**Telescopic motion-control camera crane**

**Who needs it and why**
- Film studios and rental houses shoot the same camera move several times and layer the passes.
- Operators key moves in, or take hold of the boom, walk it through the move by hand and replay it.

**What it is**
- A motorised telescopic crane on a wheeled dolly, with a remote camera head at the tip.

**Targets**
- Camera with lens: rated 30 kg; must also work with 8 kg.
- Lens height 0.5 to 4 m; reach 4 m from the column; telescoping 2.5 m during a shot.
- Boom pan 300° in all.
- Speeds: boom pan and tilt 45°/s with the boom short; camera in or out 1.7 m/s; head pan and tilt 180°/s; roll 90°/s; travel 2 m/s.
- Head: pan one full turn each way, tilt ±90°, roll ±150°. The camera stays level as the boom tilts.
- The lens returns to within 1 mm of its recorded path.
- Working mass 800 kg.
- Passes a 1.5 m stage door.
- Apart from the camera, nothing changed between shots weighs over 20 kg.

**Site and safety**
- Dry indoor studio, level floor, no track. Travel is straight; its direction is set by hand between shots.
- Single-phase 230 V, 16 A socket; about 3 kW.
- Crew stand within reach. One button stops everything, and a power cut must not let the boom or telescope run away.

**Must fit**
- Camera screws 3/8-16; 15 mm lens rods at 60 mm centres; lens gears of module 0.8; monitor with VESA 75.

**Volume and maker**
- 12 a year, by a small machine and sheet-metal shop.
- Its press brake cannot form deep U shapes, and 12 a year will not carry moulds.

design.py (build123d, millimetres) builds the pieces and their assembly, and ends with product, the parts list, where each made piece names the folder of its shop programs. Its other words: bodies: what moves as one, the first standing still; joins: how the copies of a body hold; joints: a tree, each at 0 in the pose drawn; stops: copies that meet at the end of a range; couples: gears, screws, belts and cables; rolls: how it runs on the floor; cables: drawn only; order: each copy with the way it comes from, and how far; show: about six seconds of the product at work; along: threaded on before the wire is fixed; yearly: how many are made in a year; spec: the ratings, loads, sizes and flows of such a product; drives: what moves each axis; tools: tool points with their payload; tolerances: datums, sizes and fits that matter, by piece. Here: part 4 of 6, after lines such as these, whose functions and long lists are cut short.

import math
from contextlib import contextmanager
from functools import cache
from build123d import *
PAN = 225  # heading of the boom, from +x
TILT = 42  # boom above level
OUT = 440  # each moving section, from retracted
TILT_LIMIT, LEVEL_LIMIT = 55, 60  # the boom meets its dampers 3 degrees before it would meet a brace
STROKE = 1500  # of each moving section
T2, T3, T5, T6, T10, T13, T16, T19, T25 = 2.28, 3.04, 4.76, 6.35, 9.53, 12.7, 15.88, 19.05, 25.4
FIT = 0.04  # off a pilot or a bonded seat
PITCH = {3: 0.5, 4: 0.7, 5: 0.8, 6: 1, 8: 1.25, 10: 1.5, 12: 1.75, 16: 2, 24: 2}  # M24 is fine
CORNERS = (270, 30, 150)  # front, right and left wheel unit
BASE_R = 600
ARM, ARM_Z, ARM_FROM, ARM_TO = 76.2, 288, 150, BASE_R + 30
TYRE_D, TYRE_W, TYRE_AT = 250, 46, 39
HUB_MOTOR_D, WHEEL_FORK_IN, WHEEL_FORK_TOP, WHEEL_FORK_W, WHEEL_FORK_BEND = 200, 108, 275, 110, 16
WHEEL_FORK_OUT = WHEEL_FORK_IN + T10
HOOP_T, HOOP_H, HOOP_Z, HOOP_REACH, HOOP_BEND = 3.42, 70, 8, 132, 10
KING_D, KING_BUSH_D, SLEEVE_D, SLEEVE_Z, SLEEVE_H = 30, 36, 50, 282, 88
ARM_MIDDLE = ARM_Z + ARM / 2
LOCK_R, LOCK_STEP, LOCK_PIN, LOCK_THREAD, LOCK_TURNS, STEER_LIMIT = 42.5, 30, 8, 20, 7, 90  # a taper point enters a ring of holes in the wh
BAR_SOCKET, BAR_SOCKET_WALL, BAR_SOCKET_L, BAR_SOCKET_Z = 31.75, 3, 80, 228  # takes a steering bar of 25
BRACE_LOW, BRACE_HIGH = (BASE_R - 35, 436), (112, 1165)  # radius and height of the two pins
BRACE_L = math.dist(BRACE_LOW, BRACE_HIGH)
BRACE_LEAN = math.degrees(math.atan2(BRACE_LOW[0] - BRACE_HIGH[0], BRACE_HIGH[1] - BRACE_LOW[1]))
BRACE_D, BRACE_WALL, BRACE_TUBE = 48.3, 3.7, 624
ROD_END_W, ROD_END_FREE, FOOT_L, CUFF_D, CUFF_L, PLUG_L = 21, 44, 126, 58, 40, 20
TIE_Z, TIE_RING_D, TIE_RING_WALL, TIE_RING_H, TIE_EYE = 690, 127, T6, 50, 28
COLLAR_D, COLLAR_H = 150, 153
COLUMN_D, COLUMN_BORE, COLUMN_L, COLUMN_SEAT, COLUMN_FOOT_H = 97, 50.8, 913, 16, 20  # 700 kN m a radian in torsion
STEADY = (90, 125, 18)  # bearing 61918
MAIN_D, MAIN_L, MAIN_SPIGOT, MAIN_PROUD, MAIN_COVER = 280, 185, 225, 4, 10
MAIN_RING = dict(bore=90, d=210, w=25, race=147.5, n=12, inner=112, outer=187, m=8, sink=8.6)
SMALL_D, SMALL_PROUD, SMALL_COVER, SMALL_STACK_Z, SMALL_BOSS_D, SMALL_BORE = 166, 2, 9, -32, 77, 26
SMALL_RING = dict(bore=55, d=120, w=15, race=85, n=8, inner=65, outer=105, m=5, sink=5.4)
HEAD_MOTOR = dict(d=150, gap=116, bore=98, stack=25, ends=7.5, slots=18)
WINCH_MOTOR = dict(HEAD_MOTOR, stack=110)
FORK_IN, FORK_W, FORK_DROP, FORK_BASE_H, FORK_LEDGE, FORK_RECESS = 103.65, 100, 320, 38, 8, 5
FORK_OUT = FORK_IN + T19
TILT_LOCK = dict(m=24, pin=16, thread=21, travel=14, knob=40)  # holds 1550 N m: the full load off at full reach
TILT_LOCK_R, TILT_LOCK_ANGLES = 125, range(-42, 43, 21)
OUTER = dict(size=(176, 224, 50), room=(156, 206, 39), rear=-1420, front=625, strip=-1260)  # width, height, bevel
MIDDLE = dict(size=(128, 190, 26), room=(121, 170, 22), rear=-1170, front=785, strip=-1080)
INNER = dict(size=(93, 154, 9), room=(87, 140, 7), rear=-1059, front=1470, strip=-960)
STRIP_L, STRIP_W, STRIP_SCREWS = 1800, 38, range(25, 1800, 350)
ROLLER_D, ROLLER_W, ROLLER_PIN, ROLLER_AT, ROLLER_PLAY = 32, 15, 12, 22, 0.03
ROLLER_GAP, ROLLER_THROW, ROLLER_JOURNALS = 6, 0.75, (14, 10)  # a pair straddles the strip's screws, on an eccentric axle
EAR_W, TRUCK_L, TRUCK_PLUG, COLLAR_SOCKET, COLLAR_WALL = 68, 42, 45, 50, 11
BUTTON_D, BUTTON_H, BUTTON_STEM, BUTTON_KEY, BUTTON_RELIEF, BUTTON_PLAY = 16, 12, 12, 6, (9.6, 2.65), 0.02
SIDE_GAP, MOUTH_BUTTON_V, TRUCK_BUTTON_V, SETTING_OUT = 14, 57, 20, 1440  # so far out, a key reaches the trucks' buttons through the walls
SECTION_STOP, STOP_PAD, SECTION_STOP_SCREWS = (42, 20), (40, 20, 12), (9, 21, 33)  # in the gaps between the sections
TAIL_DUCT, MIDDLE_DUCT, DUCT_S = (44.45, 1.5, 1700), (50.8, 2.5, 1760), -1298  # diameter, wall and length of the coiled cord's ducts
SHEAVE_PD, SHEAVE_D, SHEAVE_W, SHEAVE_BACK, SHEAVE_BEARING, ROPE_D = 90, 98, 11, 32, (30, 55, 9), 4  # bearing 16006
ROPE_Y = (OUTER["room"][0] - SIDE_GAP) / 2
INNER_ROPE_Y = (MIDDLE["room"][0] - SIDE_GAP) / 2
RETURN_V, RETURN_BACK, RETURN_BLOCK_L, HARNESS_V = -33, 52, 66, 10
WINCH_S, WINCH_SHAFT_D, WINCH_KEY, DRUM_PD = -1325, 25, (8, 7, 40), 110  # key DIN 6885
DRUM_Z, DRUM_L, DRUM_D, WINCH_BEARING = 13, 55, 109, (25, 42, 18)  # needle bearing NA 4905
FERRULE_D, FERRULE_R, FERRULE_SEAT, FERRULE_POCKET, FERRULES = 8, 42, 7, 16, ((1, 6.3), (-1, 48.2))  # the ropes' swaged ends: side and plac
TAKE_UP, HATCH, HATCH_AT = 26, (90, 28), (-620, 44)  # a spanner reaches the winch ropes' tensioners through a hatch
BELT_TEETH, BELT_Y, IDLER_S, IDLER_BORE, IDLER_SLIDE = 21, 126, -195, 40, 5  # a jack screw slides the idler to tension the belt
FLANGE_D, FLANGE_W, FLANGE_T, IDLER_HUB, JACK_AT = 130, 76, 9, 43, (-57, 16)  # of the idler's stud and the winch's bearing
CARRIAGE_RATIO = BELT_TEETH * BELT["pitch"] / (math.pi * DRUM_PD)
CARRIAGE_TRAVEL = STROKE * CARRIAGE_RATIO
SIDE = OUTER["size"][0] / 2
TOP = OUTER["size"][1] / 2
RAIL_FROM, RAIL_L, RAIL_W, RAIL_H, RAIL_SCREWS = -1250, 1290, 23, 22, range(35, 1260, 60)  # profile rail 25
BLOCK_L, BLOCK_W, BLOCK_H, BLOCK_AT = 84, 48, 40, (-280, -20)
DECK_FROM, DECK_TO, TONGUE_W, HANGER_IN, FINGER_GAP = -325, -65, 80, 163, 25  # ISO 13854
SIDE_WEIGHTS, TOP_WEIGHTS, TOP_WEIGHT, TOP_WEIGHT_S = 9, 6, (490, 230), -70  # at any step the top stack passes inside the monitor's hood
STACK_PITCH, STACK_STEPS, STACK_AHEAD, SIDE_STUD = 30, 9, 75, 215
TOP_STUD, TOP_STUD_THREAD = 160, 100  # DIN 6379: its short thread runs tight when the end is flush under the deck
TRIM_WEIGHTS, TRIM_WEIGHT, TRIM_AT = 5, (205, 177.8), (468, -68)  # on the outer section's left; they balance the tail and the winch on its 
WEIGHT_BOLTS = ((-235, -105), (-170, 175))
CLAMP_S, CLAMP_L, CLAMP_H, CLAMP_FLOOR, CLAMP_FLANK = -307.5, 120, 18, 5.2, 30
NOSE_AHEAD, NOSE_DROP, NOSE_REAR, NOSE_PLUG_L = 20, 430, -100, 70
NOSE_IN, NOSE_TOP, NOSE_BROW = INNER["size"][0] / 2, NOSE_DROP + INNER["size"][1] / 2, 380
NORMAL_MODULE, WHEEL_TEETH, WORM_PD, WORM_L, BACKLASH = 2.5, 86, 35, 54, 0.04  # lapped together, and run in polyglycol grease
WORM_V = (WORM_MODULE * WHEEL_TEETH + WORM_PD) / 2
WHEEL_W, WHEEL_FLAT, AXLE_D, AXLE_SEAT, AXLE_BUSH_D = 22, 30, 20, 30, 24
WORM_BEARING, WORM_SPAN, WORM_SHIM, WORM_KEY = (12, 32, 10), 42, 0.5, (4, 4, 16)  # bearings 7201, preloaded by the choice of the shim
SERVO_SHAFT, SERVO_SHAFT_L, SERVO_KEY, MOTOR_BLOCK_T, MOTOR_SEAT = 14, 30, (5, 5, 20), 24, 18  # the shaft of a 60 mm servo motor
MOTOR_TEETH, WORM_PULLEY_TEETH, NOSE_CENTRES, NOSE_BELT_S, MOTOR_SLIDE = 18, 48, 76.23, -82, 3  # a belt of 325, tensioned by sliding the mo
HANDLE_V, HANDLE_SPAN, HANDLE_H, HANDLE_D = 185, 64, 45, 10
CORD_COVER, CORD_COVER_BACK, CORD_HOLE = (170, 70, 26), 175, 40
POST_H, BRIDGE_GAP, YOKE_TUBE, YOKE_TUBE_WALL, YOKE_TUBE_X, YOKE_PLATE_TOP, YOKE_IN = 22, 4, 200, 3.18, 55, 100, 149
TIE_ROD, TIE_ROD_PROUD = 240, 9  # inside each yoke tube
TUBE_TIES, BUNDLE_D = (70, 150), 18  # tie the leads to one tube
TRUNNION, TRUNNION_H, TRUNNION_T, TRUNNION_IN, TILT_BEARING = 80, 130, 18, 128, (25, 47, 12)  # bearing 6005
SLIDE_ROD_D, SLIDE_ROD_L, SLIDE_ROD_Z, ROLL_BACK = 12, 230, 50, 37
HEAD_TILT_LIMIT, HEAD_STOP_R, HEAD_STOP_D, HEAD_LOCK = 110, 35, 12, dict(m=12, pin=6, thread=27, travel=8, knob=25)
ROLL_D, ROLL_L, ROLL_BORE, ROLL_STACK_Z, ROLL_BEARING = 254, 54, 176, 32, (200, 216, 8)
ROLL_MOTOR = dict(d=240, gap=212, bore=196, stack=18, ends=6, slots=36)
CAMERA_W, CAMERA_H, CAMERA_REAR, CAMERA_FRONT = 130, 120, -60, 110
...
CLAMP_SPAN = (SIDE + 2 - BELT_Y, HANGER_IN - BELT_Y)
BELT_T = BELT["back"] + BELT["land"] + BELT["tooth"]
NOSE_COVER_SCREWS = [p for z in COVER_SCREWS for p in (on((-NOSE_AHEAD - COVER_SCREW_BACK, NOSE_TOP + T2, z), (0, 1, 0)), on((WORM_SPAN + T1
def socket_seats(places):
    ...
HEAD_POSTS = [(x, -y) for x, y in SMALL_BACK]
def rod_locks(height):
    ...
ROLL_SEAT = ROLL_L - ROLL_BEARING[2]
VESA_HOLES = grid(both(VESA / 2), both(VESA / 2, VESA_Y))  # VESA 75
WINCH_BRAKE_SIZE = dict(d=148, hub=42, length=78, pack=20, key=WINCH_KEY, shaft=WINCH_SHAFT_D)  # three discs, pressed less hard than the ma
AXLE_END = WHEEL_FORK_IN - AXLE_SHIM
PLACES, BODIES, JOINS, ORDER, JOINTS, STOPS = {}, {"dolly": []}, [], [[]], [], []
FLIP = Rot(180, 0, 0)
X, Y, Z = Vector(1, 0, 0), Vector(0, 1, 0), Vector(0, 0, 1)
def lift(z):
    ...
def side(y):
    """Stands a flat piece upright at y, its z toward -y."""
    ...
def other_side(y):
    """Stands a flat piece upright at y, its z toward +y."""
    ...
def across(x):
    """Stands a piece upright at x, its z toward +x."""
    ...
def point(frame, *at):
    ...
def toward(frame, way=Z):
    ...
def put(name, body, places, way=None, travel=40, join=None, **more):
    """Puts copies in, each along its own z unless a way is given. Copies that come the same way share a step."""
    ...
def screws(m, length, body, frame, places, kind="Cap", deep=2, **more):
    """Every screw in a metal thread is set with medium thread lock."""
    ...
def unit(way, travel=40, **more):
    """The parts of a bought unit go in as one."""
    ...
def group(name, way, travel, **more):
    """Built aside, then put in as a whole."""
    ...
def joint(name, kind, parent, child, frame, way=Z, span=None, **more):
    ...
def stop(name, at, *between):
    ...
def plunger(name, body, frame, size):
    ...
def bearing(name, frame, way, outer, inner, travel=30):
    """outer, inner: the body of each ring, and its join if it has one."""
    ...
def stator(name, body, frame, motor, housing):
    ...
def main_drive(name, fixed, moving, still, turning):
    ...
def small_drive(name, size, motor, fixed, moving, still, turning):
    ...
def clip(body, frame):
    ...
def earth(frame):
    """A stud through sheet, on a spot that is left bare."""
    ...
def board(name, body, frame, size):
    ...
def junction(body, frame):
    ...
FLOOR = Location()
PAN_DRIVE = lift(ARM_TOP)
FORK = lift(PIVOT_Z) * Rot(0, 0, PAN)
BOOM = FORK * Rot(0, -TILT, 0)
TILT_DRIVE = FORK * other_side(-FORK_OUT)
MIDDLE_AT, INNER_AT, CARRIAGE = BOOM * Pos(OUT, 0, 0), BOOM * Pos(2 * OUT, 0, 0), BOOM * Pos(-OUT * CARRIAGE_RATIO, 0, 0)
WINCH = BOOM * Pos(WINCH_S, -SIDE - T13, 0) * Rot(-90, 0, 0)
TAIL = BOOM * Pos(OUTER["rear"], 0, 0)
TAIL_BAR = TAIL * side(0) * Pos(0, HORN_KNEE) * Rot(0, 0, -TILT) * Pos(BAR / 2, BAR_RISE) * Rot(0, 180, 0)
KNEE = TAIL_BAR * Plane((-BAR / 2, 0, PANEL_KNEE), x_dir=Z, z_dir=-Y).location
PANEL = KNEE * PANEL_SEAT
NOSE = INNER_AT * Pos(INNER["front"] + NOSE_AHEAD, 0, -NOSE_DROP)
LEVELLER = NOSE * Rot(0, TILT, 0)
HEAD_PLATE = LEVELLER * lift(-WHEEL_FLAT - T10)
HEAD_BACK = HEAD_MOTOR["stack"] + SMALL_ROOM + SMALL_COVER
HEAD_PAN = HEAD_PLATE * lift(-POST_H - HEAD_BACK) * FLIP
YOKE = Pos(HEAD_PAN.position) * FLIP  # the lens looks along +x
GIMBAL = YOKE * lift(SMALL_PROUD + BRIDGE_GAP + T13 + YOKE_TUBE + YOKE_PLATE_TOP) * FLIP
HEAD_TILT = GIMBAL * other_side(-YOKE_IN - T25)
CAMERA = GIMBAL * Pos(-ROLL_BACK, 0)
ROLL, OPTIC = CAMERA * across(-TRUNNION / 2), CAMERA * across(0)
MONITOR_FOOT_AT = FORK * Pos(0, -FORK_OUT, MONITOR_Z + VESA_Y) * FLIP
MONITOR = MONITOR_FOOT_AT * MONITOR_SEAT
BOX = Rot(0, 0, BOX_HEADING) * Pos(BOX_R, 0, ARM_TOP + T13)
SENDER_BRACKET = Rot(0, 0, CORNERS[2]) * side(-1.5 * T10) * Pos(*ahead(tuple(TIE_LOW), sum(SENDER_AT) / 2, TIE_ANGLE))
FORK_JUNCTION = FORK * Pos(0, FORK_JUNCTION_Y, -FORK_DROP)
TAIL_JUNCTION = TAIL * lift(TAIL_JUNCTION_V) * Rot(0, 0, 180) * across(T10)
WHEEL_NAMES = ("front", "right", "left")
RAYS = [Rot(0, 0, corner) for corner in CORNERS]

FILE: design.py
def build_dolly():
    belly = put("Belly plate", "dolly", lift(ARM_Z - T10))
    arms = put("Dolly arm", "dolly", [ray * lift(ARM_MIDDLE) for ray in RAYS], join=("weld", belly))
    put("Hub plate", "dolly", PAN_DRIVE, join=("weld", *arms))
    sleeves, ends = [], []
    for ray, arm in zip(RAYS, arms):
        sleeves.append(put("Steering sleeve", "dolly", ray * Pos(BASE_R, 0, SLEEVE_Z), travel=SLEEVE_H, join=("weld", arm)))
        ends.append(put("Arm end", "dolly", ray * lift(ARM_MIDDLE) * across(ARM_TO), join=("weld", arm)))
        put("Foot lug", "dolly", ray * side(T16 / 2) * Pos(*BRACE_LOW), toward(ray), join=("weld", arm))
    for name, corner, ray, sleeve, end, hand in zip(WHEEL_NAMES, CORNERS, RAYS, sleeves, ends, (1, -1, 1)):
        foot, fork, wheel = Pos(*polar(BASE_R, corner)), f"{name} fork", f"{name} wheel"
        axle = foot * lift(TYRE_D / 2) * across(0)
        put("King pin bush", "dolly", [foot * lift(SLEEVE_Z + SLEEVE_H), foot * lift(SLEEVE_Z) * FLIP], travel=26, join=("press", sleeve))
        with group(fork, toward(foot, -Z), KING_L):
            half = put("Fork half", fork, foot * side(0))
            halves = half, put("Fork half", fork, foot * other_side(0), join=("weld", half))
            pin = put("King pin", fork, foot * lift(WHEEL_FORK_TOP), join=("weld", *halves))
            for turn in (0, 180):
                put("Guard hoop", fork, foot * lift(HOOP_Z) * Rot(0, 0, turn), toward(Rot(0, 0, turn), Y), join=("weld", *halves))
            put("Bar socket", fork, foot * Pos(hand * (WHEEL_FORK_OUT + BAR_SOCKET / 2), 0, BAR_SOCKET_Z) * side(BAR_SOCKET_L / 2), toward(foot, hand * X), join=("weld", halves[hand < 0]))
            for way in (-1, 1):
                seat = polar(LOCK_R, corner - way * (STEER_LIMIT + 45))
                stop(f"{name} steering", way * STEER_LIMIT, put("Steering stop pin", fork, foot * Pos(*seat, WHEEL_FORK_TOP - T10), travel=12, join=("press", halves[seat[0] < 0])), end)
            with group(wheel, toward(foot, -Z), TYRE_D):
                with unit(toward(axle)):
                    put("Hub motor stator", fork, axle)
                    rotor = put("Hub motor rotor", wheel, axle)
                put("Tyre", wheel, [axle * lift(TYRE_AT), axle * FLIP * lift(TYRE_AT)], travel=90, join=("press", rotor))
            put("Axle shim", fork, [axle * lift(AXLE_END), axle * lift(-WHEEL_FORK_IN)], toward(foot, -Z), TYRE_D)
            screws(10, 25, fork, foot, flanks(WHEEL_FORK_OUT, [(along, TYRE_D / 2) for _, along in AXLE_SCREWS]))
        put("End washer", fork, foot * lift(WHEEL_FORK_TOP + KING_L), travel=5)
        screws(10, 20, fork, foot, [lift(WHEEL_FORK_TOP + KING_L + T5)])
        knob, lock = ray * Pos(BASE_R, 0) * Pos(*LOCK_AT, WHEEL_FORK_TOP), f"{name} lock"
        screw = put("Steering lock screw", lock, knob)
        joint(lock, "screw", "dolly", lock, knob, span=(0, 720 * LOCK_TURNS), pitch=PITCH[10], comes_out=True)
        joint(f"{name} steering", "hinge", "dolly", fork, foot * lift(ARM_MIDDLE), span=both(STEER_LIMIT),
              holds_by=[screw, halves[knob.position.X < foot.position.X]], after={lock: 360 * LOCK_TURNS})
        joint(wheel, "hinge", fork, wheel, axle)
    with group("pan drive", toward(FLOOR, -Z), 100):
        main_drive("pan", "dolly", "column", PAN_DRIVE, PAN_DRIVE * Rot(0, 0, PAN))
    screws(10, 30, "dolly", PAN_DRIVE, spots(MAIN_MOUNT, T13))
    joint("boom pan", "hinge", "dolly", "column", PAN_DRIVE, span=both(180))


def build_column():
    foot = PAN_DRIVE * Rot(0, 0, PAN) * lift(MAIN_PROUD)
    steady = foot * lift(COLUMN_SEAT + STEADY_Z)
    with group("column", toward(FLOOR), 30):
        put("Column foot", "column", foot)
        column = put("Column tube", "column", foot * lift(COLUMN_SEAT))
        screws(10, 35, "column", foot, spots(COLUMN_SCREWS, 0.6, -1))
    screws(8, 40, "column", foot, spots(MAIN_OUTPUT, COLUMN_FOOT_H))
    with group("tie ring", toward(FLOOR), 650):
        ring = put("Tie ring", "dolly", lift(TIE_Z))
        for ray in RAYS:
            put("Tie lug", "dolly", ray * side(T10 / 2) * Pos(TIE_HIGH), toward(ray, X), join=("weld", ring))
    bearing("Steady bearing", steady, Z, ["dolly"], ["column", "press", column])
    with group("brace collar", toward(FLOOR), 170):
        collar = put("Brace collar", "dolly", Pos(steady.position) * lift(STEADY[2] + 3 - COLLAR_H), join=("press", "Steady bearing outer ring-1"))
        for ray in RAYS:
            put("Collar lug", "dolly", ray * side(T16 / 2) * Pos(*BRACE_HIGH), toward(ray, X), join=("weld", collar))
    for name, ray in zip(WHEEL_NAMES, RAYS):
        brace = ray * Pos(BRACE_LOW[0], -(T16 + ROD_END_W) / 2, BRACE_LOW[1]) * Rot(0, -BRACE_LEAN, 0)
        tube_end = ROD_END_FREE + FOOT_L + BRACE_TUBE
        with group(f"{name} brace", toward(ray, -Y), 20):
            low = put("Brace foot", "dolly", brace * lift(ROD_END_FREE))
            strut = put("Brace tube", "dolly", brace * lift(ROD_END_FREE + FOOT_L), join=("weld", low))
            put("Brace plug", "dolly", brace * lift(tube_end), join=("weld", strut))
            put("Tie lug", "dolly", ray * side(-1.5 * T10) * Pos(TIE_LOW) * Rot(0, 0, 180 + BRACE_LEAN), toward(brace, -X), join=("weld", low))
            for end, eye, free in (("lower", brace, ROD_END_FREE), ("upper", brace * lift(BRACE_L) * Rot(0, 180, 0), BRACE_L - tube_end - PLUG_L)):
                with group(f"{name} {end} rod end", toward(eye, -Z), 25):
                    put("Rod end", "dolly", eye)
                    put("Rod end nut", "dolly", eye * lift(free - 8))
        screws(16, 40, "dolly", ray * side(-T16 / 2 - ROD_END_W), spots([BRACE_LOW, BRACE_HIGH]))
        tie = ray * side(-T10 / 2) * Pos(TIE_LOW) * Rot(0, 0, TIE_ANGLE)
        put("Tie", "dolly", tie, toward(tie, Y))
        screws(8, 20, "dolly", tie, spots([(0, 0)], 0, -1) + spots([(TIE_L, 0)], T10))
    put("Sender bracket", "dolly", SENDER_BRACKET)
    screws(5, 16, "dolly", SENDER_BRACKET, spots(SENDER_FOOT, T6))
    put("Video sender", "dolly", SENDER_BRACKET * Pos(0, SENDER_RISE) * FLIP)
    screws(4, 12, "dolly", SENDER_BRACKET, spots(unit_feet(SENDER, (0, SENDER_RISE)), T6), "Button")


def fix_cheek(frame):
    screws(12, 40, "column", frame, spots(grid(CHEEK_SCREWS, [-FORK_DROP - CHEEK_SCREW_DOWN]), T19))


def build_fork():
    base, cheek, turning = FORK * lift(-FORK_DROP - FORK_BASE_H), FORK * side(-FORK_IN), BOOM * other_side(-FORK_OUT)
    block = put("Fork base", "column", base)
    screws(10, 40, "column", base, spots(COLUMN_SCREWS, FORK_BASE_H - 10.6))
    junction("column", FORK_JUNCTION)
    for seat, way in zip(DAMPER_SEATS, (1, -1)):
        stop("boom tilt", way * TILT_LIMIT - TILT, "Outer section-1", put("Tilt damper", "column", base * seat, travel=14))
    for frame in (cheek, FORK * other_side(FORK_IN)):
        put("Cheek dowel", "column", [frame * p for p in spots(grid(CHEEK_DOWELS, [-FORK_DROP - CHEEK_SCREW_DOWN]), -21)], travel=25, join=("press", block))
    with group("tilt drive", toward(cheek), 25):
        main_drive("tilt", "column", "boom", TILT_DRIVE, turning)
        put("Drive cheek", "column", cheek, toward(TILT_DRIVE))
        screws(10, 25, "column", TILT_DRIVE, spots(MAIN_MOUNT, T19 - 10.6))
        put("Drive trunnion", "boom", turning * lift(MAIN_PROUD))
        put("Cradle plate", "boom", turning * lift(MAIN_PROUD + DRIVE_TRUNNION_L))
        screws(8, 40, "boom", turning, spots(MAIN_OUTPUT, MAIN_PROUD + DRIVE_TRUNNION_L + T13 - 8.4))
    fix_cheek(cheek)
    clip("column", cheek * CHEEK_CLIP_AT)
    # The controller narrows this range where the head would meet the dolly or the floor
    joint("boom tilt", "hinge", "column", "boom", FORK, -Y, both(TILT_LIMIT, -TILT))


def fit_strips(section, body, frame):
    for face in (frame, frame * FLIP):
        start, top = face * Pos(section["strip"], 0, 0), section["size"][1] / 2
        if section is not INNER:
            put("Inside strip", body, start * lift(section["room"][1] / 2 - T3), toward(frame, X), STRIP_L + 60)
        if section is not OUTER:
            put("Outside strip", body, start * lift(top))
        screws(3, 8 if section is INNER else 16 if section is MIDDLE else 12, body, start, spots(grid(STRIP_SCREWS, [0]), top + T3 * (section is not OUTER)), "Countersunk")


def fit_rollers(name, body, frame, v, outward):
    """Each axle is turned until its rollers touch their strip, and locked; a truck's is set to the measured bore before it goes in."""
    for level, way in (("upper", 1), ("lower", -1)):
        axle = frame * lift(way * v) * side(0)
        seat = axle * Pos(ROLLER_THROW, 0)
        for hand, z in zip(("left", "right"), both((ROLLER_GAP + ROLLER_W) / 2 + 0.1)):
            roller = f"{name} {level} {hand} roller"
            bearing("Track roller", seat * lift(z), outward, [roller], [body], 40)
            joint(roller, "hinge", body, roller, seat * lift(z))
        put("Roller spacer", body, seat * lift(-ROLLER_GAP / 2), toward(frame, outward))
        put("Roller axle", body, axle, travel=EAR_W + 40)
        put("Set screw", body, axle * on(outward * (ROLLER_JOURNALS[0] / 2 + 9.99) - Z * axle_locks(v)[0][0], outward), travel=16)

def fit_buttons(body, places):
    put("Side button", body, [p * lift(SIDE_GAP - BUTTON_H - BUTTON_PLAY) for p in places], travel=14)


def fit_stop(section, body, frame, place):
    hand, s, v, way = place
    face = frame * Plane((s, hand * section["room"][0] / 2, v), x_dir=way * X, z_dir=-hand * Y).location
    with group(f"{body} {'front' if way > 0 else 'rear'} stop", toward(face, X), 400):
        block = put("Section stop", body, face * Pos(STOP_PAD[0], 0))
        cushion = put("Stop pad", body, face, toward(face, -X), join=("glue", block))
    screws(4, 20 if section is OUTER else 12, body, frame * across(0), stop_screws(section, *place), "Countersunk")
    return cushion


def fit_sheave(name, body, frame, way):
    with group(name, way, SHEAVE_PD):
        pin = put("Sheave pin", body, frame)
        with group(f"{name} wheel", toward(frame), 15):
            sheave = put("Sheave", name, frame * lift(SIDE_GAP / 2))
            bearing("Sheave bearing", frame * lift(SHEAVE_SEAT), Z, [name, "press", sheave], [body, "press", pin])
    joint(name, "hinge", body, name, frame * lift(SIDE_GAP / 2))


def fit_truck(name, section, parent, frame):
    body, end = name.lower(), frame * across(section["rear"])
    put(f"{name} truck", body, end, toward(frame, -X), TRUCK_PLUG + 5)
    screws(4, 12, body, end, flanks(section["size"][0] / 2, TRUCK_SCREWS), "Countersunk")
    fit_rollers(f"{body} truck", body, frame * Pos(section["rear"] - ROLLER_AT, 0, 0), truck_roller_v(parent), -X)
    fit_buttons(body, [end * p for p in flanks(section["size"][0] / 2, TRUCK_BUTTONS)])
    return end


def fit_collar(name, section, child, body, frame, way):
    """The collar at a section's mouth, with the sheave that its screw holds on the side that way names."""
    end, half, room = frame * across(section["front"]), section["size"][0] / 2 + COLLAR_WALL, section["room"][0] / 2
    fit_sheave(f"{name.lower()} sheave", body, end * on((way * room, 0, -SHEAVE_BACK), (-way, 0, 0)), toward(end))
    with group(f"{name.lower()} collar", toward(end), 1850):
        put(f"{name} collar", body, end)
        fit_rollers(f"{name.lower()} collar", body, frame * Pos(section["front"] + ROLLER_AT, 0, 0), mouth_roller_v(child), X)
        fit_buttons(body, [end * p for p in flanks(-room, MOUTH_BUTTONS)])
        if section is OUTER:
            put("Rope terminal", body, end * Pos(ROPE_Y, RETURN_V) * FLIP, travel=18)
    screws(6, 20 if section is OUTER else 22, body, end, flanks(half, COLLAR_SCREWS))
    seat = end * on((way * half, 0, -SHEAVE_BACK), (way, 0, 0))
    if section is OUTER:
        put("Sheave washer", body, seat, travel=5)
    screws(10, 35 if section is OUTER else 25, body, seat, [lift(2 * (section is OUTER))])


RETURN_BLOCK = MIDDLE_AT * Pos(MIDDLE["rear"] - TRUCK_L, RETURN_Y, RETURN_BLOCK_V - T13 / 2) * Rot(0, 0, 180)


def build_sections():
    rearward = toward(BOOM, -X)
    put("Outer section", "boom", BOOM * across(0))
    fit_strips(OUTER, "boom", BOOM)
    stop("telescope", STROKE - OUT, "Middle truck-1", fit_stop(OUTER, "boom", BOOM, MIDDLE_STOPS[1]))
    with group("middle section", rearward, 3800):
        middle = put("Middle section", "middle", MIDDLE_AT * across(0))
        fit_strips(MIDDLE, "middle", MIDDLE_AT)
        stop("inner section", STROKE - OUT, "Inner truck-1", fit_stop(MIDDLE, "middle", MIDDLE_AT, INNER_STOP))
        put("Section rivet nut", "middle", [MIDDLE_AT * across(0) * p for p in SECTION_NUTS], travel=14, join=("crimp", middle))
        with group("inner section", rearward, 3150):
            put("Inner section", "inner", INNER_AT * across(0))
            fit_strips(INNER, "inner", INNER_AT)
            end = fit_truck("Inner", INNER, MIDDLE, INNER_AT)
            put("Rope terminal", "inner", [end * p for p in spots([(INNER_ROPE_Y, -SHEAVE_PD / 2)]) + spots([(ROPE_Y - SHEAVE_PD, RETURN_V)], -TRUCK_L, -1)], travel=18)
            stop("inner section", -OUT, put("Rubber buffer", "inner", end * Pos(*BUFFER_AT, -TRUCK_L) * FLIP, travel=18), "Middle truck-1")
        end = fit_truck("Middle", MIDDLE, OUTER, MIDDLE_AT)
        for name, seat in zip(("pull-out", "pull-in"), TENSIONERS):
            with group(f"{name} tensioner", toward(end * seat), 18):
                put("Rope tensioner", "middle", end * seat * lift(TAKE_UP))
                put("Adjuster nut", "middle", end * seat, toward(end * seat, -Z), 22)
        put("Middle duct", "middle", end * Pos(0, HARNESS_V, -TRUCK_L), rearward, MIDDLE_DUCT[2] + 70, ("glue", "Middle truck-1"))
        put("Return block", "middle", RETURN_BLOCK, rearward)
        screws(6, 80, "middle", RETURN_BLOCK, [on((RETURN_BLOCK_L, y, T13 / 2), X) for y in both(13)])
        fit_sheave("return sheave", "middle", RETURN_BLOCK * Pos(RETURN_BACK, 0, T13), rearward)
        put("Sheave keeper", "middle", RETURN_BLOCK * Pos(RETURN_BACK, 0) * side(0), toward(BOOM, -Z))
        screws(10, 25, "middle", RETURN_BLOCK, spots([(RETURN_BACK, 0)], -T2, -1))
    stop("telescope", -OUT, "Middle truck-1", fit_stop(OUTER, "boom", BOOM, MIDDLE_STOPS[0]))
    with group("tail duct", rearward, TAIL_DUCT[2] + 130):
        hanger = put("Duct hanger", "boom", BOOM * across(DUCT_S))
        put("Tail duct", "boom", BOOM * lift(HARNESS_V) * across(DUCT_S), join=("glue", hanger))
    screws(6, 20, "boom", BOOM, spots(grid([DUCT_S + T13 / 2], DUCT_SCREWS), TOP))
    hatch = BOOM * side(-SIDE) * Pos(*HATCH_AT)
    put("Hatch", "boom", hatch)
    screws(4, 10, "boom", hatch, spots(HATCH_SCREWS, T2), "Button")
    fit_collar("Outer", OUTER, MIDDLE, "boom", BOOM, -1)
    fit_collar("Middle", MIDDLE, INNER, "middle", MIDDLE_AT, 1)
    hood = MIDDLE_AT * Pos(MIDDLE["front"], 0, mouth_roller_v(INNER) + 15)
    put("Roller hood", "middle", hood)
    screws(5, 12, "middle", hood, spots(grid([-COLLAR_SOCKET / 2], both(32)), 4))
    joint("telescope", "slide", "boom", "middle", BOOM, X, (-OUT, STROKE - OUT))
    joint("inner section", "slide", "middle", "inner", MIDDLE_AT, X, (-OUT, STROKE - OUT))


def build_winch():
    far_wall, brake = WINCH * lift(T13 + 2 * SIDE), WINCH * lift(WINCH_BACK - POST_H) * Rot(0, 180, 0)
    drum, stud = WINCH * lift(DRUM_Z), far_wall * Pos(IDLER_S - WINCH_S, 0) * Rot(0, 0, 180)
    with group("winch", toward(WINCH, -Z), 260):
        small_drive("winch", "Winch", WINCH_MOTOR, "boom", "winch", WINCH, WINCH)
        put("Winch plate", "boom", WINCH)
        screws(6, 16, "boom", WINCH, spots(SMALL_MOUNT, T13 - 6.6))
        put("Winch shaft", "winch", WINCH, travel=240)
        screws(5, 16, "winch", WINCH, spots(SMALL_OUTPUT, 7))
        put("Winch key", "winch", [WINCH * lift(z) for z in WINCH_KEYS[:2]], toward(WINCH, X), 10)
        with group("rope drum", toward(WINCH), 250):
            put("Rope drum", "winch", drum)
            for way, z in FERRULES:
                put("Rope ferrule", "winch", drum * on((FERRULE_SEAT, way * FERRULE_R, z), -X), toward(drum, -way * Z), 14)
        put("Winch sleeve", "winch", drum * lift(DRUM_L), travel=200)
        put("Head post", "boom", [brake * p for p in spots(SMALL_BACK, -POST_H)])  # the motor's cable comes out between them
        with unit(toward(brake), 60):
            put("Winch brake", "boom", brake)
            put("Winch brake disc", "winch", brake * Rot(0, 0, 180))
        screws(6, 110, "boom", brake, spots(SMALL_BACK, WINCH_BRAKE_SIZE["length"]))
    with group("winch bearing", toward(WINCH), 80):
        cartridge = put("Bearing cartridge", "boom", far_wall)
        bearing("Winch bearing", WINCH * lift(BEARING_Z), Z, ["boom", "press", cartridge], ["winch"])
    screws(8, 18, "boom", far_wall, spots(FLANGE_SCREWS, FLANGE_T), "Button")
    screws(8, 22, "boom", WINCH, spots(WINCH_SCREWS, 0, -1))
    put("Winch key", "winch", WINCH * lift(PULLEY_Z), toward(WINCH, X), 10)
    put("Carriage pulley", "winch", WINCH * lift(PULLEY_Z), travel=60)
    put("Idler stud", "boom", stud)
    screws(8, 18, "boom", stud, spots(FLANGE_SCREWS, FLANGE_T), "Button")
    jack = stud * Pos(-JACK_AT[0], JACK_AT[1])
    with group("belt jack", toward(jack), 15):
        put("Jack block", "boom", jack)
        put("Jack screw", "boom", stud * on((FLANGE_W / 2 + 35, JACK_AT[1], T10 / 2), X))
    screws(6, 18, "boom", jack, spots(JACK_SCREWS, T10), "Countersunk")
    put("Idler pulley", "idler", stud * lift(BELT_Y - SIDE), travel=60)
    for body, end in (("winch", WINCH * lift(PULLEY_Z + PULLEY_HALF)), ("boom", stud * lift(IDLER_STUD_L))):
        put("End washer", body, end)
        screws(10, 20, body, end, [lift(T5)])
    put("Carriage belt", "boom", WINCH * lift(PULLEY_Z), in_place="wound")  # laid over the flanges while slack
    for guard in (stud * lift(FLANGE_T), far_wall * lift(FLANGE_T)):
        put("Pulley guard", "boom", guard, travel=70)
        screws(4, 12, "boom", guard, spots(GUARD_SCREWS, 4), "Button")
    joint("winch", "hinge", "boom", "winch", WINCH)
    joint("idler", "hinge", "boom", "idler", stud * lift(BELT_Y - SIDE))


def hang_boom():
    idle, trunnion = FORK * other_side(FORK_IN), BOOM * other_side(SIDE)
    with group("boom", toward(BOOM, Y), 10):
        build_sections()
        build_winch()
        journal = put("Idle trunnion", "boom", trunnion)
        screws(8, 16, "boom", trunnion, spots(TRUNNION_SCREWS, T13 - 7))
        put("Lock plate", "boom", trunnion)
        screws(8, 16, "boom", trunnion, spots(LOCK_PLATE_SCREWS, T13 - 6))
    screws(8, 16, "boom", BOOM * side(-SIDE), spots(CRADLE_SCREWS, T13 - 7))
    with group("idle cheek", toward(idle), 25):
        cheek = put("Idle cheek", "column", idle)
        bearing("Pivot bearing", idle, Z, ["column", "press", cheek], ["boom", "press", journal])
    fix_cheek(idle)
    put("Pivot cap", "column", idle * lift(T19))
    screws(5, 16, "column", idle, spots(IDLE_CAP, T19 + 5))
    plunger("Tilt lock", "column", idle * Pos(0, -TILT_LOCK_R, T19), TILT_LOCK)


def build_carriage():
    top = BOOM * lift(TOP)
    with unit(toward(BOOM)):
        put("Carriage rail", "boom", top * Pos(RAIL_FROM, 0))
        blocks = put("Carriage block", "carriage", [CARRIAGE * Pos(s, 0, TOP) for s in BLOCK_AT])
    for some, shift in ((RAIL_SCREWS[:11], 250), (RAIL_SCREWS[11:], -450)):
        screws(6, 20, "boom", top * Pos(RAIL_FROM, 0), spots(grid(some, [0]), RAIL_H - 9), aside=dict.fromkeys(blocks, toward(BOOM, shift * X)))
    ends = (OUT * CARRIAGE_RATIO - CARRIAGE_TRAVEL, OUT * CARRIAGE_RATIO)
    for s, turn, end, block in zip(RAIL_STOPS, (0, 180), ends, blocks):
        seat = top * Pos(s, 0) * Rot(0, 0, turn) * Pos(-STOP_BACK, 0)
        put("Rail stop", "boom", seat)
        screws(6, 40, "boom", seat, spots(STOP_SCREWS, STOP_H - 7))
        stop("carriage", end, block, put("Rubber buffer", "boom", seat * lift(STOP_H - 7) * across(STOP_L / 2), travel=18))
    for s in SWITCH_S:
        seat = top * Pos(s, SWITCH_Y, SWITCH_STANDOFF)
        put("Switch standoff", "boom", [seat * p for p in spots(SWITCH_SCREWS, -SWITCH_STANDOFF)], travel=8)
        put("Limit switch", "boom", seat)
        screws(3, 12, "boom", seat, spots(SWITCH_SCREWS, SWITCH[2] - SWITCH_SINK))
    clamp, deck = CARRIAGE * Pos(CLAMP_S, BELT_Y, CLAMP_V), CARRIAGE * lift(TOP + BLOCK_H)
    with group("carriage", toward(BOOM), 300):
        plate = put("Carriage deck", "carriage", deck)
        for name, y, way in (("Weight hanger", -HANGER_IN, -Y), ("Belt hanger", HANGER_IN + T19, Y)):
            put(name, "carriage", CARRIAGE * side(y), toward(BOOM, way), join=("weld", plate))
    screws(6, 25, "carriage", deck, spots([(s + x, y) for s in BLOCK_AT for x, y in BLOCK_SCREWS], T19), "Countersunk")
    put("Belt clamp", "carriage", clamp, travel=5, path=[toward(BOOM, 3 * Z), toward(BOOM, -130 * X)])
    screws(8, 35, "carriage", clamp, [on((s, CLAMP_SPAN[1] + T19, CLAMP_H / 2), Y) for s in CLAMP_FIXING], "Countersunk")
    put("Clamp spacer", "carriage", [clamp * Pos(0, y, -BELT_T) for y in CLAMP_EDGES], toward(BOOM, -Z), 130)
    put("Clamp plate", "carriage", clamp * lift(-BELT_T - T6), toward(BOOM, -Z), 130)
    screws(5, 20, "carriage", clamp, spots(CLAMP_SCREWS, -BELT_T - T6, -1), deep=130)
    joint("carriage", "slide", "boom", "carriage", top, X, ends)


def stack(name, plates, seats, stud, length):
    """Plates hang on fixed studs with long threads, so that the nuts clamp few or many of them."""
    put(stud, "carriage", [p * lift(length - T19) for p in seats], travel=25)
    for place in plates:
        put(name, "carriage", place, toward(seats[0]), length)
    put("Weight washer", "carriage", [p * lift(len(plates) * T19) for p in seats])
    put("Weight nut", "carriage", [p * lift(len(plates) * T19 + 3) for p in seats])


def load_weights():
    deck, face = CARRIAGE * lift(TOP + BLOCK_H + T19), HANGER_IN + T19
    for way in (-1, 1):
        plates = [CARRIAGE * side(way * (face + (k + 0.5) * T19) + T19 / 2) for k in range(SIDE_WEIGHTS)]
        stack("Side weight", plates, [CARRIAGE * on((s, way * face, v), way * Y) for s, v in WEIGHT_BOLTS], "Side stud", SIDE_STUD)
    stack("Top weight", [deck * lift(k * T19) for k in range(TOP_WEIGHTS)], [deck * p for p in spots(TOP_WEIGHT_BOLTS)], "Top stud", TOP_STUD)
    trim = BOOM * Pos(TRIM_AT[0], 0, TRIM_AT[1]) * other_side(SIDE)
    for k in range(TRIM_WEIGHTS):
        put("Trim weight", "boom", trim * lift((k + 0.5) * T25))
    screws(8, 10 * math.ceil((TRIM_WEIGHTS * T25 + 8) / 10), "boom", trim, spots(TRIM_BOLTS, TRIM_WEIGHTS * T25))


def build_tail():
    with group("tail cap", toward(BOOM, -X), 90):
        put("Tail cap", "boom", TAIL * side(0))
        anchor = TAIL * Pos(0, INNER_ROPE_Y, SHEAVE_PD / 2) * across(0)
        put("Rope adjuster", "boom", anchor, travel=28)
        put("Adjuster nut", "boom", anchor * lift(-T10) * FLIP, travel=18)
        fit_ports("Cord gland", "Cord gland nut", "boom", [TAIL * on((-T10, 0, CORD_V), -X)], T10)
        with group("rope keeper", toward(BOOM, X), 10):
            keeper = put("Rope keeper", "boom", TAIL * across(0))
            put("Insert", "boom", [TAIL * across(0) * p for p in spots(KEEPER_SCREWS, 0, -1)], travel=10, join=("press", keeper))
        screws(4, 16, "boom", TAIL * across(0), spots(KEEPER_SCREWS, -T10, -1))
    screws(5, 20, "boom", TAIL * across(0), spots(TAIL_SCREWS, -T10, -1))
    junction("boom", TAIL_JUNCTION)
    for s in CLIP_S:
        clip("boom", BOOM * side(-SIDE) * Pos(s, CLIP_V))
    put("Tail bar", "boom", TAIL_BAR, toward(TAIL_BAR, -X))
    screws(8, 35, "boom", TAIL_BAR, [on((-BAR / 2, 0, z), -X) for z in HORN_SCREWS])
    put("Tail grip", "boom", [TAIL_BAR * on((0, -BAR / 2, z), Y) for z in GRIP_AT], toward(TAIL_BAR, X))
    screws(8, 40, "boom", TAIL_BAR, [on((0, BAR / 2, z), Y) for z in GRIP_AT])
    put("Panel arm", "boom", KNEE, toward(KNEE, Y))
    screws(8, 35, "boom", TAIL_BAR, [on((BAR / 2, 0, z), X) for z in KNEE_SCREWS])
    case = put("Panel case", "boom", PANEL)
    screws(5, 12, "boom", PANEL, spots(PANEL_BACK, 5))
    fit_ports("Panel gland", "Socket nut", "boom", [PANEL * on(PANEL_GLAND, -X)], 4)
    put("Insert", "boom", [PANEL * p for p in spots(PANEL_LID, PANEL_T)], travel=10, join=("press", case))
    front = PANEL * lift(PANEL_T + T2)
    with group("panel face", toward(PANEL), 45):
        face = put("Panel face", "boom", PANEL * lift(PANEL_T))
        put("Touch display", "boom", front * Pos(0, DISPLAY_Y), join=("glue", face))
        put("Emergency stop button", "boom", front * Pos(*STOP_AT), travel=45)
        put("Playback rocker", "boom", front * Pos(*ROCKER_AT), travel=45)
        put("Panel nut", "boom", [front * p for p in spots([STOP_AT, ROCKER_AT], -T2, -1)])
        fit_ports("Reset button", "Socket nut", "boom", [front * Pos(*RESET_AT)])
    screws(4, 10, "boom", front, spots(PANEL_LID), "Button")


WORM = NOSE * lift(WORM_V) * across(0)
MOTOR_BLOCK = NOSE * Rot(0, 0, 180) * across(WORM_SPAN)
LEVELLER_MOTOR = MOTOR_BLOCK * Pos(0, WORM_V + NOSE_CENTRES, MOTOR_SEAT)


def build_nose():
    end, left, right, hub = INNER_AT * across(INNER["front"]), NOSE * side(-NOSE_IN), NOSE * side(NOSE_IN + T6), LEVELLER * side(0)
    block_screws = grid(both(WORM_SPAN + T13 / 2), WORM_BLOCK_V)
    worm = WORM * Rot(0, 0, 180 - (90 + TILT) * WHEEL_TEETH % 360)  # turns the thread into the wheel's gap
    put("Nose plug", "inner", end, travel=NOSE_PLUG_L + 5)
    with group("nose", toward(BOOM, X), 100):
        put("Worm", "worm", worm)
        put("Worm shim", "worm", worm * lift(WORM_SPAN - WORM_SHIM), travel=15)
        for name, block in (("Worm block", NOSE * across(WORM_SPAN)), ("Motor block", MOTOR_BLOCK)):
            with group(name.lower(), toward(block), 50):
                seat = put(name, "inner", block)
                bearing("Worm bearing", block * Pos(0, WORM_V), -Z, ["inner", "press", seat], ["worm"] if block is MOTOR_BLOCK else ["worm", "press", "Worm-1"])
        with unit(toward(LEVELLER_MOTOR, -Z), 50):
            put("Leveller motor", "inner", LEVELLER_MOTOR)
            put("Leveller motor rotor", "leveller rotor", LEVELLER_MOTOR)
        screws(5, 14, "inner", LEVELLER_MOTOR, spots(SERVO_SCREWS, MOTOR_BLOCK_T - MOTOR_SEAT))
        put("Worm key", "worm", worm * lift(NOSE_BELT_S), toward(worm, X), 10)
        for name, body, pulley, screw, top in (("Worm pulley", "worm", worm * lift(NOSE_BELT_S), "Set screw", WORM_BEARING[0] / 2 + 10),
                                               ("Motor pulley", "leveller rotor", LEVELLER_MOTOR * lift(-NOSE_BELT_S - WORM_SPAN - MOTOR_SEAT), "Small set screw", SERVO_SHAFT / 2 + 4)):
            put(name, body, pulley, toward(BOOM, -X), 25)
            put(screw, body, pulley * on((-top, 0, 0), -X), travel=40)
        put("Leveller belt", "inner", WORM * lift(NOSE_BELT_S) * Rot(0, 0, 90), in_place="wound")
        with group("half wheel", toward(BOOM, -Z), 20):
            axle = put("Leveller axle", "leveller", hub)
            put("Half worm wheel", "leveller", hub, toward(hub, -Z), 70)
            screws(5, 20, "leveller", hub, spots(AXLE_FLANGE, WHEEL_W / 2 + 6))
            put("Encoder magnet", "leveller", hub * lift(NOSE_IN + T6 - 0.5), join=("glue", axle))
            hang_head_pan()
        with group("left cheek", toward(left), 15):
            cheek = put("Nose cheek", "inner", left)
            put("Axle bush", "inner", left * FLIP, travel=10, join=("press", cheek))
            put("Lead grommet", "inner", left * Pos(*CHEEK_WAY, T6), travel=12, join=("snap", cheek))
            put("Head servo drive", "inner", left * Pos(*HEAD_DRIVE_AT) * FLIP)
            screws(4, 12, "inner", left, spots(unit_feet(HEAD_DRIVE, HEAD_DRIVE_AT), T6), "Button")
        screws(5, 16, "inner", left, spots(block_screws, T6))
        with group("right cheek", toward(right, -Z), 15):
            cheek = put("Nose cheek", "inner", right)
            put("Axle bush", "inner", right * lift(T6), travel=10, join=("press", cheek))
            board("Nose board", "inner", right * Pos(*NOSE_BOARD_AT, T6), NOSE_BOARD)
        screws(5, 16, "inner", right, spots(block_screws, 0, -1))
        for s, v in BLOCK_DOWELS:
            put("Block dowel", "inner", [NOSE * across(0) * p for p in flanks(NOSE_IN - 10, [(v, s)])], travel=20, join=("press", "Worm block-1" if s > 0 else "Motor block-1"))
    screws(8, 20, "inner", end, flanks(NOSE_IN + T6, NOSE_SCREWS))
    handle, hatch = NOSE * lift(HANDLE_V) * across(WORM_SPAN + T13 + T2), INNER_AT * Pos(INNER["front"] - CORD_COVER_BACK, 0, INNER["size"][1] / 2)
    put("Cord cover", "inner", hatch)
    screws(5, 12, "inner", hatch, spots(CORD_COVER_SCREWS, 6))
    with group("nose cover", toward(BOOM, X), 150):
        put("Nose cover", "inner", NOSE * side(0))
        put("Nose handle", "inner", handle)
        screws(5, 12, "inner", handle, spots(HANDLE_SCREWS, -T2, -1), "Button")
    put("Wheel guard", "inner", NOSE * side(0), toward(BOOM, X))
    screws(4, 16, "inner", NOSE * side(0), NOSE_COVER_SCREWS[::2] + [p * lift(3) for p in NOSE_COVER_SCREWS[1::2]], "Button")
    with group("socket cover", toward(BOOM, -X), 30):
        cover = put("Socket cover", "inner", NOSE)
        put("Cover rivet nut", "inner", [NOSE * across(0) * p for p in flanks(COVER_OUT, grid(BELT_COVER_V, [NOSE_REAR + 14]))], travel=12, join=("crimp", cover))
        for name, nut, places in (("Head socket", "Gland nut", LARGE_SOCKETS[:2]), ("Signal socket", "Gland nut", LARGE_SOCKETS[2:]),
                                  ("Nose socket", "Socket nut", SMALL_SOCKETS[:1]), ("Video socket", "Socket nut", SMALL_SOCKETS[1:])):
            fit_ports(name, nut, "inner", [NOSE * p for p in socket_seats(places)])
    screws(4, 16, "inner", NOSE * across(0), flanks(NOSE_IN + T6, grid(BELT_COVER_V, [NOSE_REAR + 14])), "Button")
    joint("leveller", "hinge", "inner", "leveller", NOSE, Y, both(LEVEL_LIMIT, -TILT))
    joint("worm", "hinge", "inner", "worm", WORM)
    joint("leveller rotor", "hinge", "inner", "leveller rotor", LEVELLER_MOTOR, -Z)


def fit_ports(name, nut, body, places, t=T2):
    put(name, body, places, travel=18)
    put(nut, body, [p * lift(-t) * FLIP for p in places], travel=12)


def build_roll():
    back = toward(ROLL, -Z)
    housing = put("Roll housing", "gimbal", ROLL)
    stator("Roll motor", "gimbal", ROLL * lift(ROLL_STACK_Z), ROLL_MOTOR, housing)
    bearing("Roll bearing", ROLL * lift(ROLL_SEAT), Z, ["gimbal", "press", housing], ["roll", "press", "Roll drum-1"])
    put("Roll retainer", "gimbal", ROLL * lift(ROLL_L))
    screws(3, 8, "gimbal", ROLL, spots(ROLL_RETAINER, ROLL_L + T3))
    with group("roll rotor", back, ROLL_L + 5):
        drum = put("Roll drum", "roll", ROLL)
        put("Roll motor rotor", "roll", ROLL * lift(ROLL_STACK_Z), back, join=("glue", drum))
        put("Roll encoder ring", "roll", ROLL * lift(8), back, join=("glue", drum))
    put("Roll face", "roll", ROLL * lift(ROLL_L))
    screws(4, 20, "roll", ROLL, spots(ROLL_FACE, ROLL_L + T10), "Countersunk")
    with group("gimbal plate", back, 15):
        plate = put("Gimbal plate", "gimbal", ROLL * lift(-T6))
        put("Lead grommet", "gimbal", ROLL * Pos(*ROLL_WAY, -T6) * FLIP, travel=12, join=("snap", plate))
        put("Roll encoder reader", "gimbal", ROLL)
        screws(3, 12, "gimbal", ROLL, spots(ROLL_READER, -T6, -1))
    screws(3, 12, "gimbal", ROLL, spots(ROLL_LID, -T6, -1))
    put("Slide rod", "gimbal", [ROLL * p for p in spots(SLIDE_RODS)])
    screws(6, 20, "gimbal", ROLL, spots(SLIDE_RODS, -T6, -1))
    cradle = ROLL * lift(ROLL_L + T10)
    with group("camera cradle", toward(ROLL), 100):
        put("Camera cradle", "roll", cradle)
        put("Camera plate", "roll", CAMERA * lift(-CAMERA_H / 2 - T13))
        screws(6, 30, "roll", cradle, [on((x, -ROLL_FLAT, T16 / 2), -Y) for x in PLATE_SCREW_Y])
    screws(6, 25, "roll", cradle, spots(CAMERA_CRADLE_SCREWS, T16))


def hang_head_pan():
    """On the half wheel while that is still outside the nose, where a straight driver reaches every screw."""
    put("Head plate", "leveller", HEAD_PLATE, toward(FLOOR, -Z))
    screws(8, 25, "leveller", HEAD_PLATE, spots(WHEEL_SCREWS, 0, -1))
    sensor = HEAD_PLATE * lift(-12)  # under the plate, where the cheek never meets its lead
    put("Level sensor", "leveller", sensor, toward(FLOOR, -Z), 10)
    screws(3, 20, "leveller", sensor, spots(LEVEL_SENSOR, 0, -1))
    put("Head post", "leveller", [HEAD_PLATE * p for p in spots(HEAD_POSTS, 0, -1)])
    with group("head pan drive", toward(HEAD_PAN), 20):
        hub = small_drive("head pan", "Head", HEAD_MOTOR, "leveller", "yoke", HEAD_PAN, YOKE)
        sleeve = put("Slip ring sleeve", "yoke", YOKE * lift(-30), join=("press", hub))
        with unit(toward(HEAD_PAN, -Z), HEAD_BACK):
            put("Slip ring", "leveller", HEAD_PAN * lift(-HEAD_BACK))
            put("Slip ring rotor", "yoke", YOKE * lift(42.1 - HEAD_BACK), join=("press", sleeve))
        screws(3, 12, "leveller", HEAD_PAN, spots(SLIP_RING, -HEAD_BACK - 3, -1))
    screws(6, 40, "leveller", HEAD_PLATE, spots(HEAD_POSTS, T10), "Countersunk")


def build_head():
    idle, hub, journal = GIMBAL * side(YOKE_IN + T25), GIMBAL * side(-TRUNNION_IN), GIMBAL * FLIP * side(-TRUNNION_IN)
    put("Leveller encoder", "inner", NOSE * side(-NOSE_IN - T6))
    screws(3, 8, "inner", NOSE * side(-NOSE_IN - T6), spots(NOSE_ENCODER, 4))
    bridge = YOKE * lift(SMALL_PROUD + BRIDGE_GAP)
    spigot = put("Bridge hub", "yoke", YOKE * lift(SMALL_PROUD))
    put("Hub grommet", "yoke", bridge * lift(10), travel=25, join=("snap", spigot))
    with group("yoke", toward(YOKE), 15):
        put("Yoke bridge", "yoke", bridge)
        tubes = put("Yoke tube", "yoke", [bridge * p for p in spots(YOKE_TUBES, T13)])
        put("Tube tie", "yoke", [YOKE * Pos(*YOKE_TUBES[1], z) for z in TUBE_TIES], travel=YOKE_TUBE, join=("tie", tubes[1]))
        with group("head tilt drive", toward(YOKE), 20):
            small_drive("head tilt", "Head", HEAD_MOTOR, "yoke", "gimbal", HEAD_TILT, HEAD_TILT)
            put("Tilt grommet", "yoke", HEAD_TILT * lift(-HEAD_BACK) * FLIP, travel=16, join=("snap", "Small cover-3"))
            put("Yoke drive plate", "yoke", HEAD_TILT)
            screws(6, 30, "yoke", HEAD_TILT, spots(SMALL_MOUNT, T25 - 6.6))
            put("Gimbal hub", "gimbal", hub, toward(HEAD_TILT))
            screws(5, 40, "gimbal", hub, spots(SMALL_OUTPUT, 17, -1))
        with group("head tilt journal", toward(YOKE), 20):
            seat = put("Yoke idle plate", "yoke", idle)
            bearing("Journal bearing", idle * lift(T25 - TILT_BEARING[2]), Z, ["yoke", "press", seat], ["gimbal", "press", "Gimbal journal-1"])
            with group("gimbal journal", toward(idle), 40):
                put("Gimbal journal", "gimbal", journal)
                pin = put("Head stop pin", "gimbal", journal * Pos(0, HEAD_STOP_R, TRUNNION_T), travel=14)
            plunger("Head lock", "yoke", idle * Pos(0, HEAD_STOP_R) * FLIP, HEAD_LOCK)
        put("Tie rod", "yoke", [bridge * p for p in spots(YOKE_TUBES, -TIE_ROD_PROUD, -1)], travel=TIE_ROD)
        put("Tie rod nut", "yoke", [bridge * p for p in spots(YOKE_TUBES, 0, -1)], travel=12)
    screws(5, 30, "yoke", bridge, spots(SMALL_OUTPUT, T13))
    with group("roll drive", toward(ROLL, -Z), SLIDE_ROD_L):
        build_roll()
    for block in (hub, journal):
        put("Set screw", "gimbal", [block * p for p in rod_locks(SLIDE_ROD_Z + (SLIDE_ROD_D - FIT) / 2 + 10)], travel=14)
    for end in both(HEAD_TILT_LIMIT):
        stop("head tilt", end, pin, seat)
    joint("head pan", "hinge", "leveller", "yoke", YOKE, -Z, both(720))
    joint("head tilt", "hinge", "yoke", "gimbal", GIMBAL, Y, both(HEAD_TILT_LIMIT))
    joint("camera roll", "hinge", "gimbal", "roll", OPTIC, Z, both(180))

def build_camera():
    lens_axes = (("zoom", ZOOM_X, 1, 80), ("focus", FOCUS_X, -1, 150))
    facing = lambda way: Rot(0, 0, 90 - way * (90 + PINION_DIP))
    with unit(toward(OPTIC), 220):
        put("Camera", "roll", OPTIC)
        lens = put("Lens", "roll", OPTIC)
        for name, z, way, _ in lens_axes:
            put("Lens gear ring", f"{name} ring", OPTIC * lift(z) * facing(way))
    put("Camera screw", "roll", [CAMERA * p for p in spots(CAMERA_SCREWS, -CAMERA_H / 2 - T13, -1)], travel=22)
    for name, z, way, half in lens_axes:
        pinion = OPTIC * Pos(way * PINION_Y, PINION_Z, z)
        rod = put("Lens rod", "roll", OPTIC * Pos(way * ROD_Y, ROD_Z, CAMERA_FRONT), travel=12)
        with unit(toward(OPTIC), 125, turn={"at": point(OPTIC, way * ROD_Y, ROD_Z, 0), "axis": toward(OPTIC), "angle": -12 * way}):
            put("Lens servo", "roll", pinion * Rot(0, 0, math.degrees(math.atan2(ROD_Z - PINION_Z, way * (ROD_Y - PINION_Y)))), join=("clamp", rod))
            put("Lens servo pinion", f"{name} pinion", pinion * facing(way) * Rot(0, 0, 180 / PINION_TEETH))
        joint(name, "hinge", "roll", f"{name} ring", OPTIC * lift(z), span=both(half))
        joint(f"{name} pinion", "hinge", "roll", f"{name} pinion", pinion)
    put("Matte box", "roll", OPTIC * lift(CAMERA_FRONT + LENS_L), join=("clamp", lens))


def build_electrics():
    floor, fan = BOX * lift(T2), BOX * Pos(FAN_AT[0], 0, FAN_AT[1]) * other_side(T2 - BOX_L / 2)
    ports = [BOX * on((x, BOX_L / 2, z), Y) for x, z in BOX_SOCKETS + BOX_GLANDS]
    with group("electronics", toward(BOX), 10):
        tray = put("Electronics tray", "dolly", BOX * across(0))
        for name, places in (("Mains inlet", ports[:1]), ("Desk socket", ports[1:2]), ("Cable gland", ports[2:])):
            fit_ports(name, "Gland nut", "dolly", places)
        put("Cover rivet nut", "dolly", [BOX * p for p in spots(LID_SCREWS, BOX_H)], travel=12, join=("crimp", tray))
        earth(floor * Pos(*EARTH_AT))
        breaker = BOX * on((BREAKER_AT[0], BOX_L / 2, BREAKER_AT[1]), Y)
        put("Mains breaker", "dolly", breaker, travel=50)
        put("Panel nut", "dolly", breaker * lift(-T2) * FLIP, travel=50)
        put("Fan", "dolly", fan)
        screws(4, 10, "dolly", fan, spots(FAN_SCREWS, -T2, -1), "Button")
        board("Safety board", "dolly", floor * Pos(*SAFETY_AT), SAFETY_BOARD)
        put("Standoff nut", "dolly", [BOX * p for p in spots(board_holes(SAFETY_BOARD, SAFETY_AT), 0, -1)], travel=6)
        for name, (size, places) in BOX_UNITS.items():
            put(name, "dolly", [floor * Pos(*at) for at in places], travel=BOX_H)
            screws(4, 10, "dolly", BOX, spots([p for at in places for p in unit_feet(size, at)], 0, -1), "Button")
    screws(6, 16, "dolly", floor, spots(BOX_FEET), deep=BOX_H)
    put("Earth stud", "dolly", BOX * Pos(*FRAME_EARTH, -T13) * FLIP, travel=10)
    with group("electronics lid", toward(BOX), BOX_H):
        put("Electronics lid", "dolly", BOX * side(0))
        earth(BOX * Pos(0, *LID_EARTH) * across(-LID_IN))
    screws(4, 12, "dolly", BOX, spots(LID_SCREWS, LID_Z + T2), "Button")


def build_monitor():
    put("Monitor arm", "column", MONITOR_FOOT_AT, toward(FORK, -Y))
    screws(6, 16, "column", MONITOR_FOOT_AT, [on((x, T6, z), Y) for x, z in MONITOR_FOOT])
    with group("monitor", toward(MONITOR), 10):
        with unit(toward(MONITOR)):
            put("Monitor", "column", MONITOR)
            put("Monitor screen", "column", MONITOR)
        put("Monitor hood", "column", MONITOR * Pos(0, MONITOR_H / 2), toward(FLOOR), 210)
        screws(4, 10, "column", MONITOR, [on((x, MONITOR_H / 2 + T2, z), Y) for x, z in HOOD_SCREWS], "Button")
        put("Script tray", "column", MONITOR * Pos(0, -MONITOR_H / 2) * Rot(0, 90, 0), toward(MONITOR, -Z))
        screws(4, 10, "column", MONITOR, spots(SCRIPT_SCREWS, -T2, -1), "Button")
    screws(4, 12, "column", MONITOR, spots(VESA_HOLES, -T6, -1), "Button")


for stage in (build_dolly, build_electrics, build_column, build_fork, hang_boom, build_tail, build_carriage, build_nose, build_head, build_monitor, build_camera, load_weights):
    stage()


def copies(name, piece):
    return [place * piece for place in PLACES[name]]


# ---- The list of pieces
STEEL, S355, C45, TOUGH, WEAR, BRONZE = "mild steel S235", "structural steel S355", "steel C45", "alloy steel 42CrMo4", "wear steel 450 HB", "phosphor bronze"
ALLOY, HARD_ALLOY, SHEET, NYLON, ACETAL = "aluminium 6061-T6", "aluminium 7075-T6", "aluminium 5052-H32", "PA12", "acetal (POM)"
POWDER, ANODISED, BLACKENED, BRIGHT, PLASTIC = "black paint", "black anodised aluminium", "blackened steel", "steel", "black plastic"
MADE = {
    (STEEL, POWDER): ["Hub plate", "Belly plate", "Dolly arm", "Arm end", "Steering sleeve", "Fork half", "Guard hoop", "Foot lug", "Collar lug", "Tie lug",
        "Brace tube", "Brace foot", "Brace plug", "Tie ring", "Carriage deck", "Weight hanger", "Belt hanger", "Side weight", "Top weight", "Trim weight", "Bar socket"],
    (S355, POWDER): ["King pin", "Brace collar", "Column foot", "Column tube", "Monitor arm"],
    (STEEL, BLACKENED): ["End washer", "Clamp spacer", "Clamp plate", "Axle shim", "Jack block", "Sheave keeper"],
    (ALLOY, ANODISED): ["Tie", "Sender bracket", "Main housing", "Main cover", "Encoder cap", "Fork base", "Drive cheek", "Idle cheek", "Pivot cap", "Outer section",
        "Middle section", "Inner section", "Outer collar", "Middle collar", "Middle truck", "Inner truck", "Head housing", "Winch housing", "Small cover",
        "Winch plate", "Bearing cartridge", "Rail stop", "Belt clamp", "Tail bar", "Tail grip", "Nose cheek", "Nose plug", "Worm block", "Motor block", "Head plate",
        "Bridge hub", "Yoke bridge", "Yoke tube", "Yoke drive plate", "Yoke idle plate", "Gimbal hub", "Roll housing", "Roll drum", "Gimbal plate", "Roll face",
        "Camera plate", "Camera cradle", "Section stop", "Duct hanger"],
    ("PVC", "grey plastic"): ["Tail duct", "Middle duct"],
    (C45, BRIGHT): ["Main shaft", "Rotor drum", "Sheave pin", "Leveller axle", "Winch sleeve"],
    (C45, BLACKENED): ["Idle trunnion", "Drive trunnion", "Idler stud"],
    (S355, BLACKENED): ["Cradle plate", "Lock plate"],
    (WEAR, BLACKENED): ["Outside strip", "Inside strip"],
    (NYLON, PLASTIC): ["Roller hood", "Cord cover", "Wheel guard", "Pulley guard", "Panel case", "Rope keeper"],
    (ACETAL, "white plastic"): ["Side button"],
    (HARD_ALLOY, "aluminium"): ["Sheave", "Rope drum"],
    (HARD_ALLOY, ANODISED): ["Return block", "Gimbal journal"],
    (ALLOY, "aluminium"): ["Head rotor hub", "Winch rotor hub", "Head post"],
    (TOUGH, BRIGHT): ["Winch shaft", "Roller axle", "Worm"],
    (SHEET, ANODISED): ["Tail cap", "Panel arm", "Panel face", "Nose cover", "Socket cover", "Roll retainer", "Monitor hood", "Electronics tray", "Electronics lid", "Hatch"],
    (BRONZE, "bronze"): ["Half worm wheel"],
    (SHEET, "#b9b2b4 paint"): ["Script tray"],
    ("FR4", "green"): ["Safety board", "Nose board"],
}


def tapped(m, places, depth, pitch=None):
    return [{"male": False, "d": m, "pitch": pitch or PITCH[m], "from": point(p), "to": point(p, 0, 0, -depth)} for p in places]


def stud(m, z0, z1, pitch=None):
    return [{"male": True, "d": m, "pitch": pitch or PITCH[m], "from": [0, 0, z0], "to": [0, 0, z1]}]


def bought(what, grams, material="steel", finish="steel", **more):
    return {"bought": what, "grams": grams, "material": material, "finish": finish, **more}


def motor_pieces(name, what, grams):
    looks = (("stator", "laminated silicon steel", "steel"), ("windings", "copper, potted", "copper"), ("rotor", "steel ring with neodymium magnets", "nickel"))
    return {f"{name} motor {part}": bought("frameless torque motor " + what, g, material, finish) for (part, material, finish), g in zip(looks, grams)}


def bearing_pieces(name, what, grams, ring=None):
    threads = {"threads": tapped(ring["m"], spots(circle(ring["inner"], ring["n"]), ring["w"]), ring["w"])} if ring else {}
    return {f"{name} bearing outer ring": bought(what, round(0.6 * grams), "bearing steel", "ground steel"),
            f"{name} bearing inner ring": bought(what, round(0.4 * grams), "bearing steel", "ground steel", **threads)}


def plunger_pieces(name, size, grams):
    what = "index plunger M{m} x {pitch}, hardened pin {pin}, travel {travel}, with rest position".format(pitch=PITCH[size["m"]], **size)
    return {f"{name} body": bought(what, grams[0], finish=BLACKENED, threads=stud(size["m"], 0, -size["thread"])), f"{name} pin": bought(what, grams[1], finish=PLASTIC)}


def cased(what, grams, size, finish="aluminium"):
    return bought(what, grams, "aluminium", finish, threads=tapped(4, spots(unit_feet(size), 0, -1), 10))


HUB_MOTOR = "direct-drive hub servo motor 200 mm, 48 V, 35 N m, with encoder, and holding brake 25 N m, 24 V 30 W, with hand release"
MAIN_BRAKE_NAME, WINCH_BRAKE_NAME = "spring-applied multi-disc brake 800 N m, 24 V 80 W, bore 60", "spring-applied multi-disc brake 150 N m, 24 V 50 W, bore 25"
LEVELLER_SERVO, LENS_SERVO = "servo motor 60 mm, 48 V 400 W, 1.27 N m, with encoder", "lens servo gear motor 24 V, 0.5 N m, with encoder and rod clamp"
RAIL, SLIP = "profile rail and carriage 25, standard, 1290 long, 26.5 kN", "capsule slip ring 26 mm, 8 ways of 10 A and 18 of 2 A, with HD-SDI"
CAMERA_KIT, MONITOR_NAME = "cine camera with battery and geared zoom lens", "production monitor 17 inch, 24 V 40 W, VESA 75"
BOUGHT = {
    **motor_pieces("Main", "260 x 110, bore 196, 200 N m, 48 V", (11800, 2000, 7200)),
    **motor_pieces("Winch", "150 x 110, bore 98, 40 N m, 48 V", (5060, 500, 2290)),
    **motor_pieces("Head", "150 x 25, bore 98, 9 N m, 48 V", (1150, 440, 520)),
    **motor_pieces("Roll", "240 x 18, bore 196, 20 N m, 48 V", (1250, 400, 620)),
    **bearing_pieces("Main", "crossed roller ring bearing with mounting holes, 90 x 210 x 25, static 76.8 kN", 4900, MAIN_RING),
    **bearing_pieces("Small", "crossed roller ring bearing with mounting holes, 55 x 120 x 15, static 29.5 kN", 1000, SMALL_RING),
    **bearing_pieces("Steady", "shielded ball bearing 61918, 90 x 125 x 18", 590),
    **bearing_pieces("Pivot", "shielded ball bearing 6010, 50 x 80 x 16", 260),
    **bearing_pieces("Sheave", "shielded ball bearing 16006, 30 x 55 x 9", 85),
    **bearing_pieces("Journal", "shielded ball bearing 6005, 25 x 47 x 12", 80),
    **bearing_pieces("Winch", "sealed needle roller bearing NA 4905, 25 x 42 x 18, static 27 kN", 90),
    **plunger_pieces("Tilt lock", TILT_LOCK, (110, 100)),
    **plunger_pieces("Head lock", HEAD_LOCK, (30, 18)),
    **bearing_pieces("Worm", "angular contact ball bearing 7201, 12 x 32 x 10", 37),
    **bearing_pieces("Roll", "thin section bearing 200 x 216 x 8, four-point, 18 kN", 240),
    "Hub motor stator": bought(HUB_MOTOR, 8000, threads=[t for way in (-1, 1) for t in tapped(10, spots([p[::-1] for p in AXLE_SCREWS], way * AXLE_END, way), 20)]),
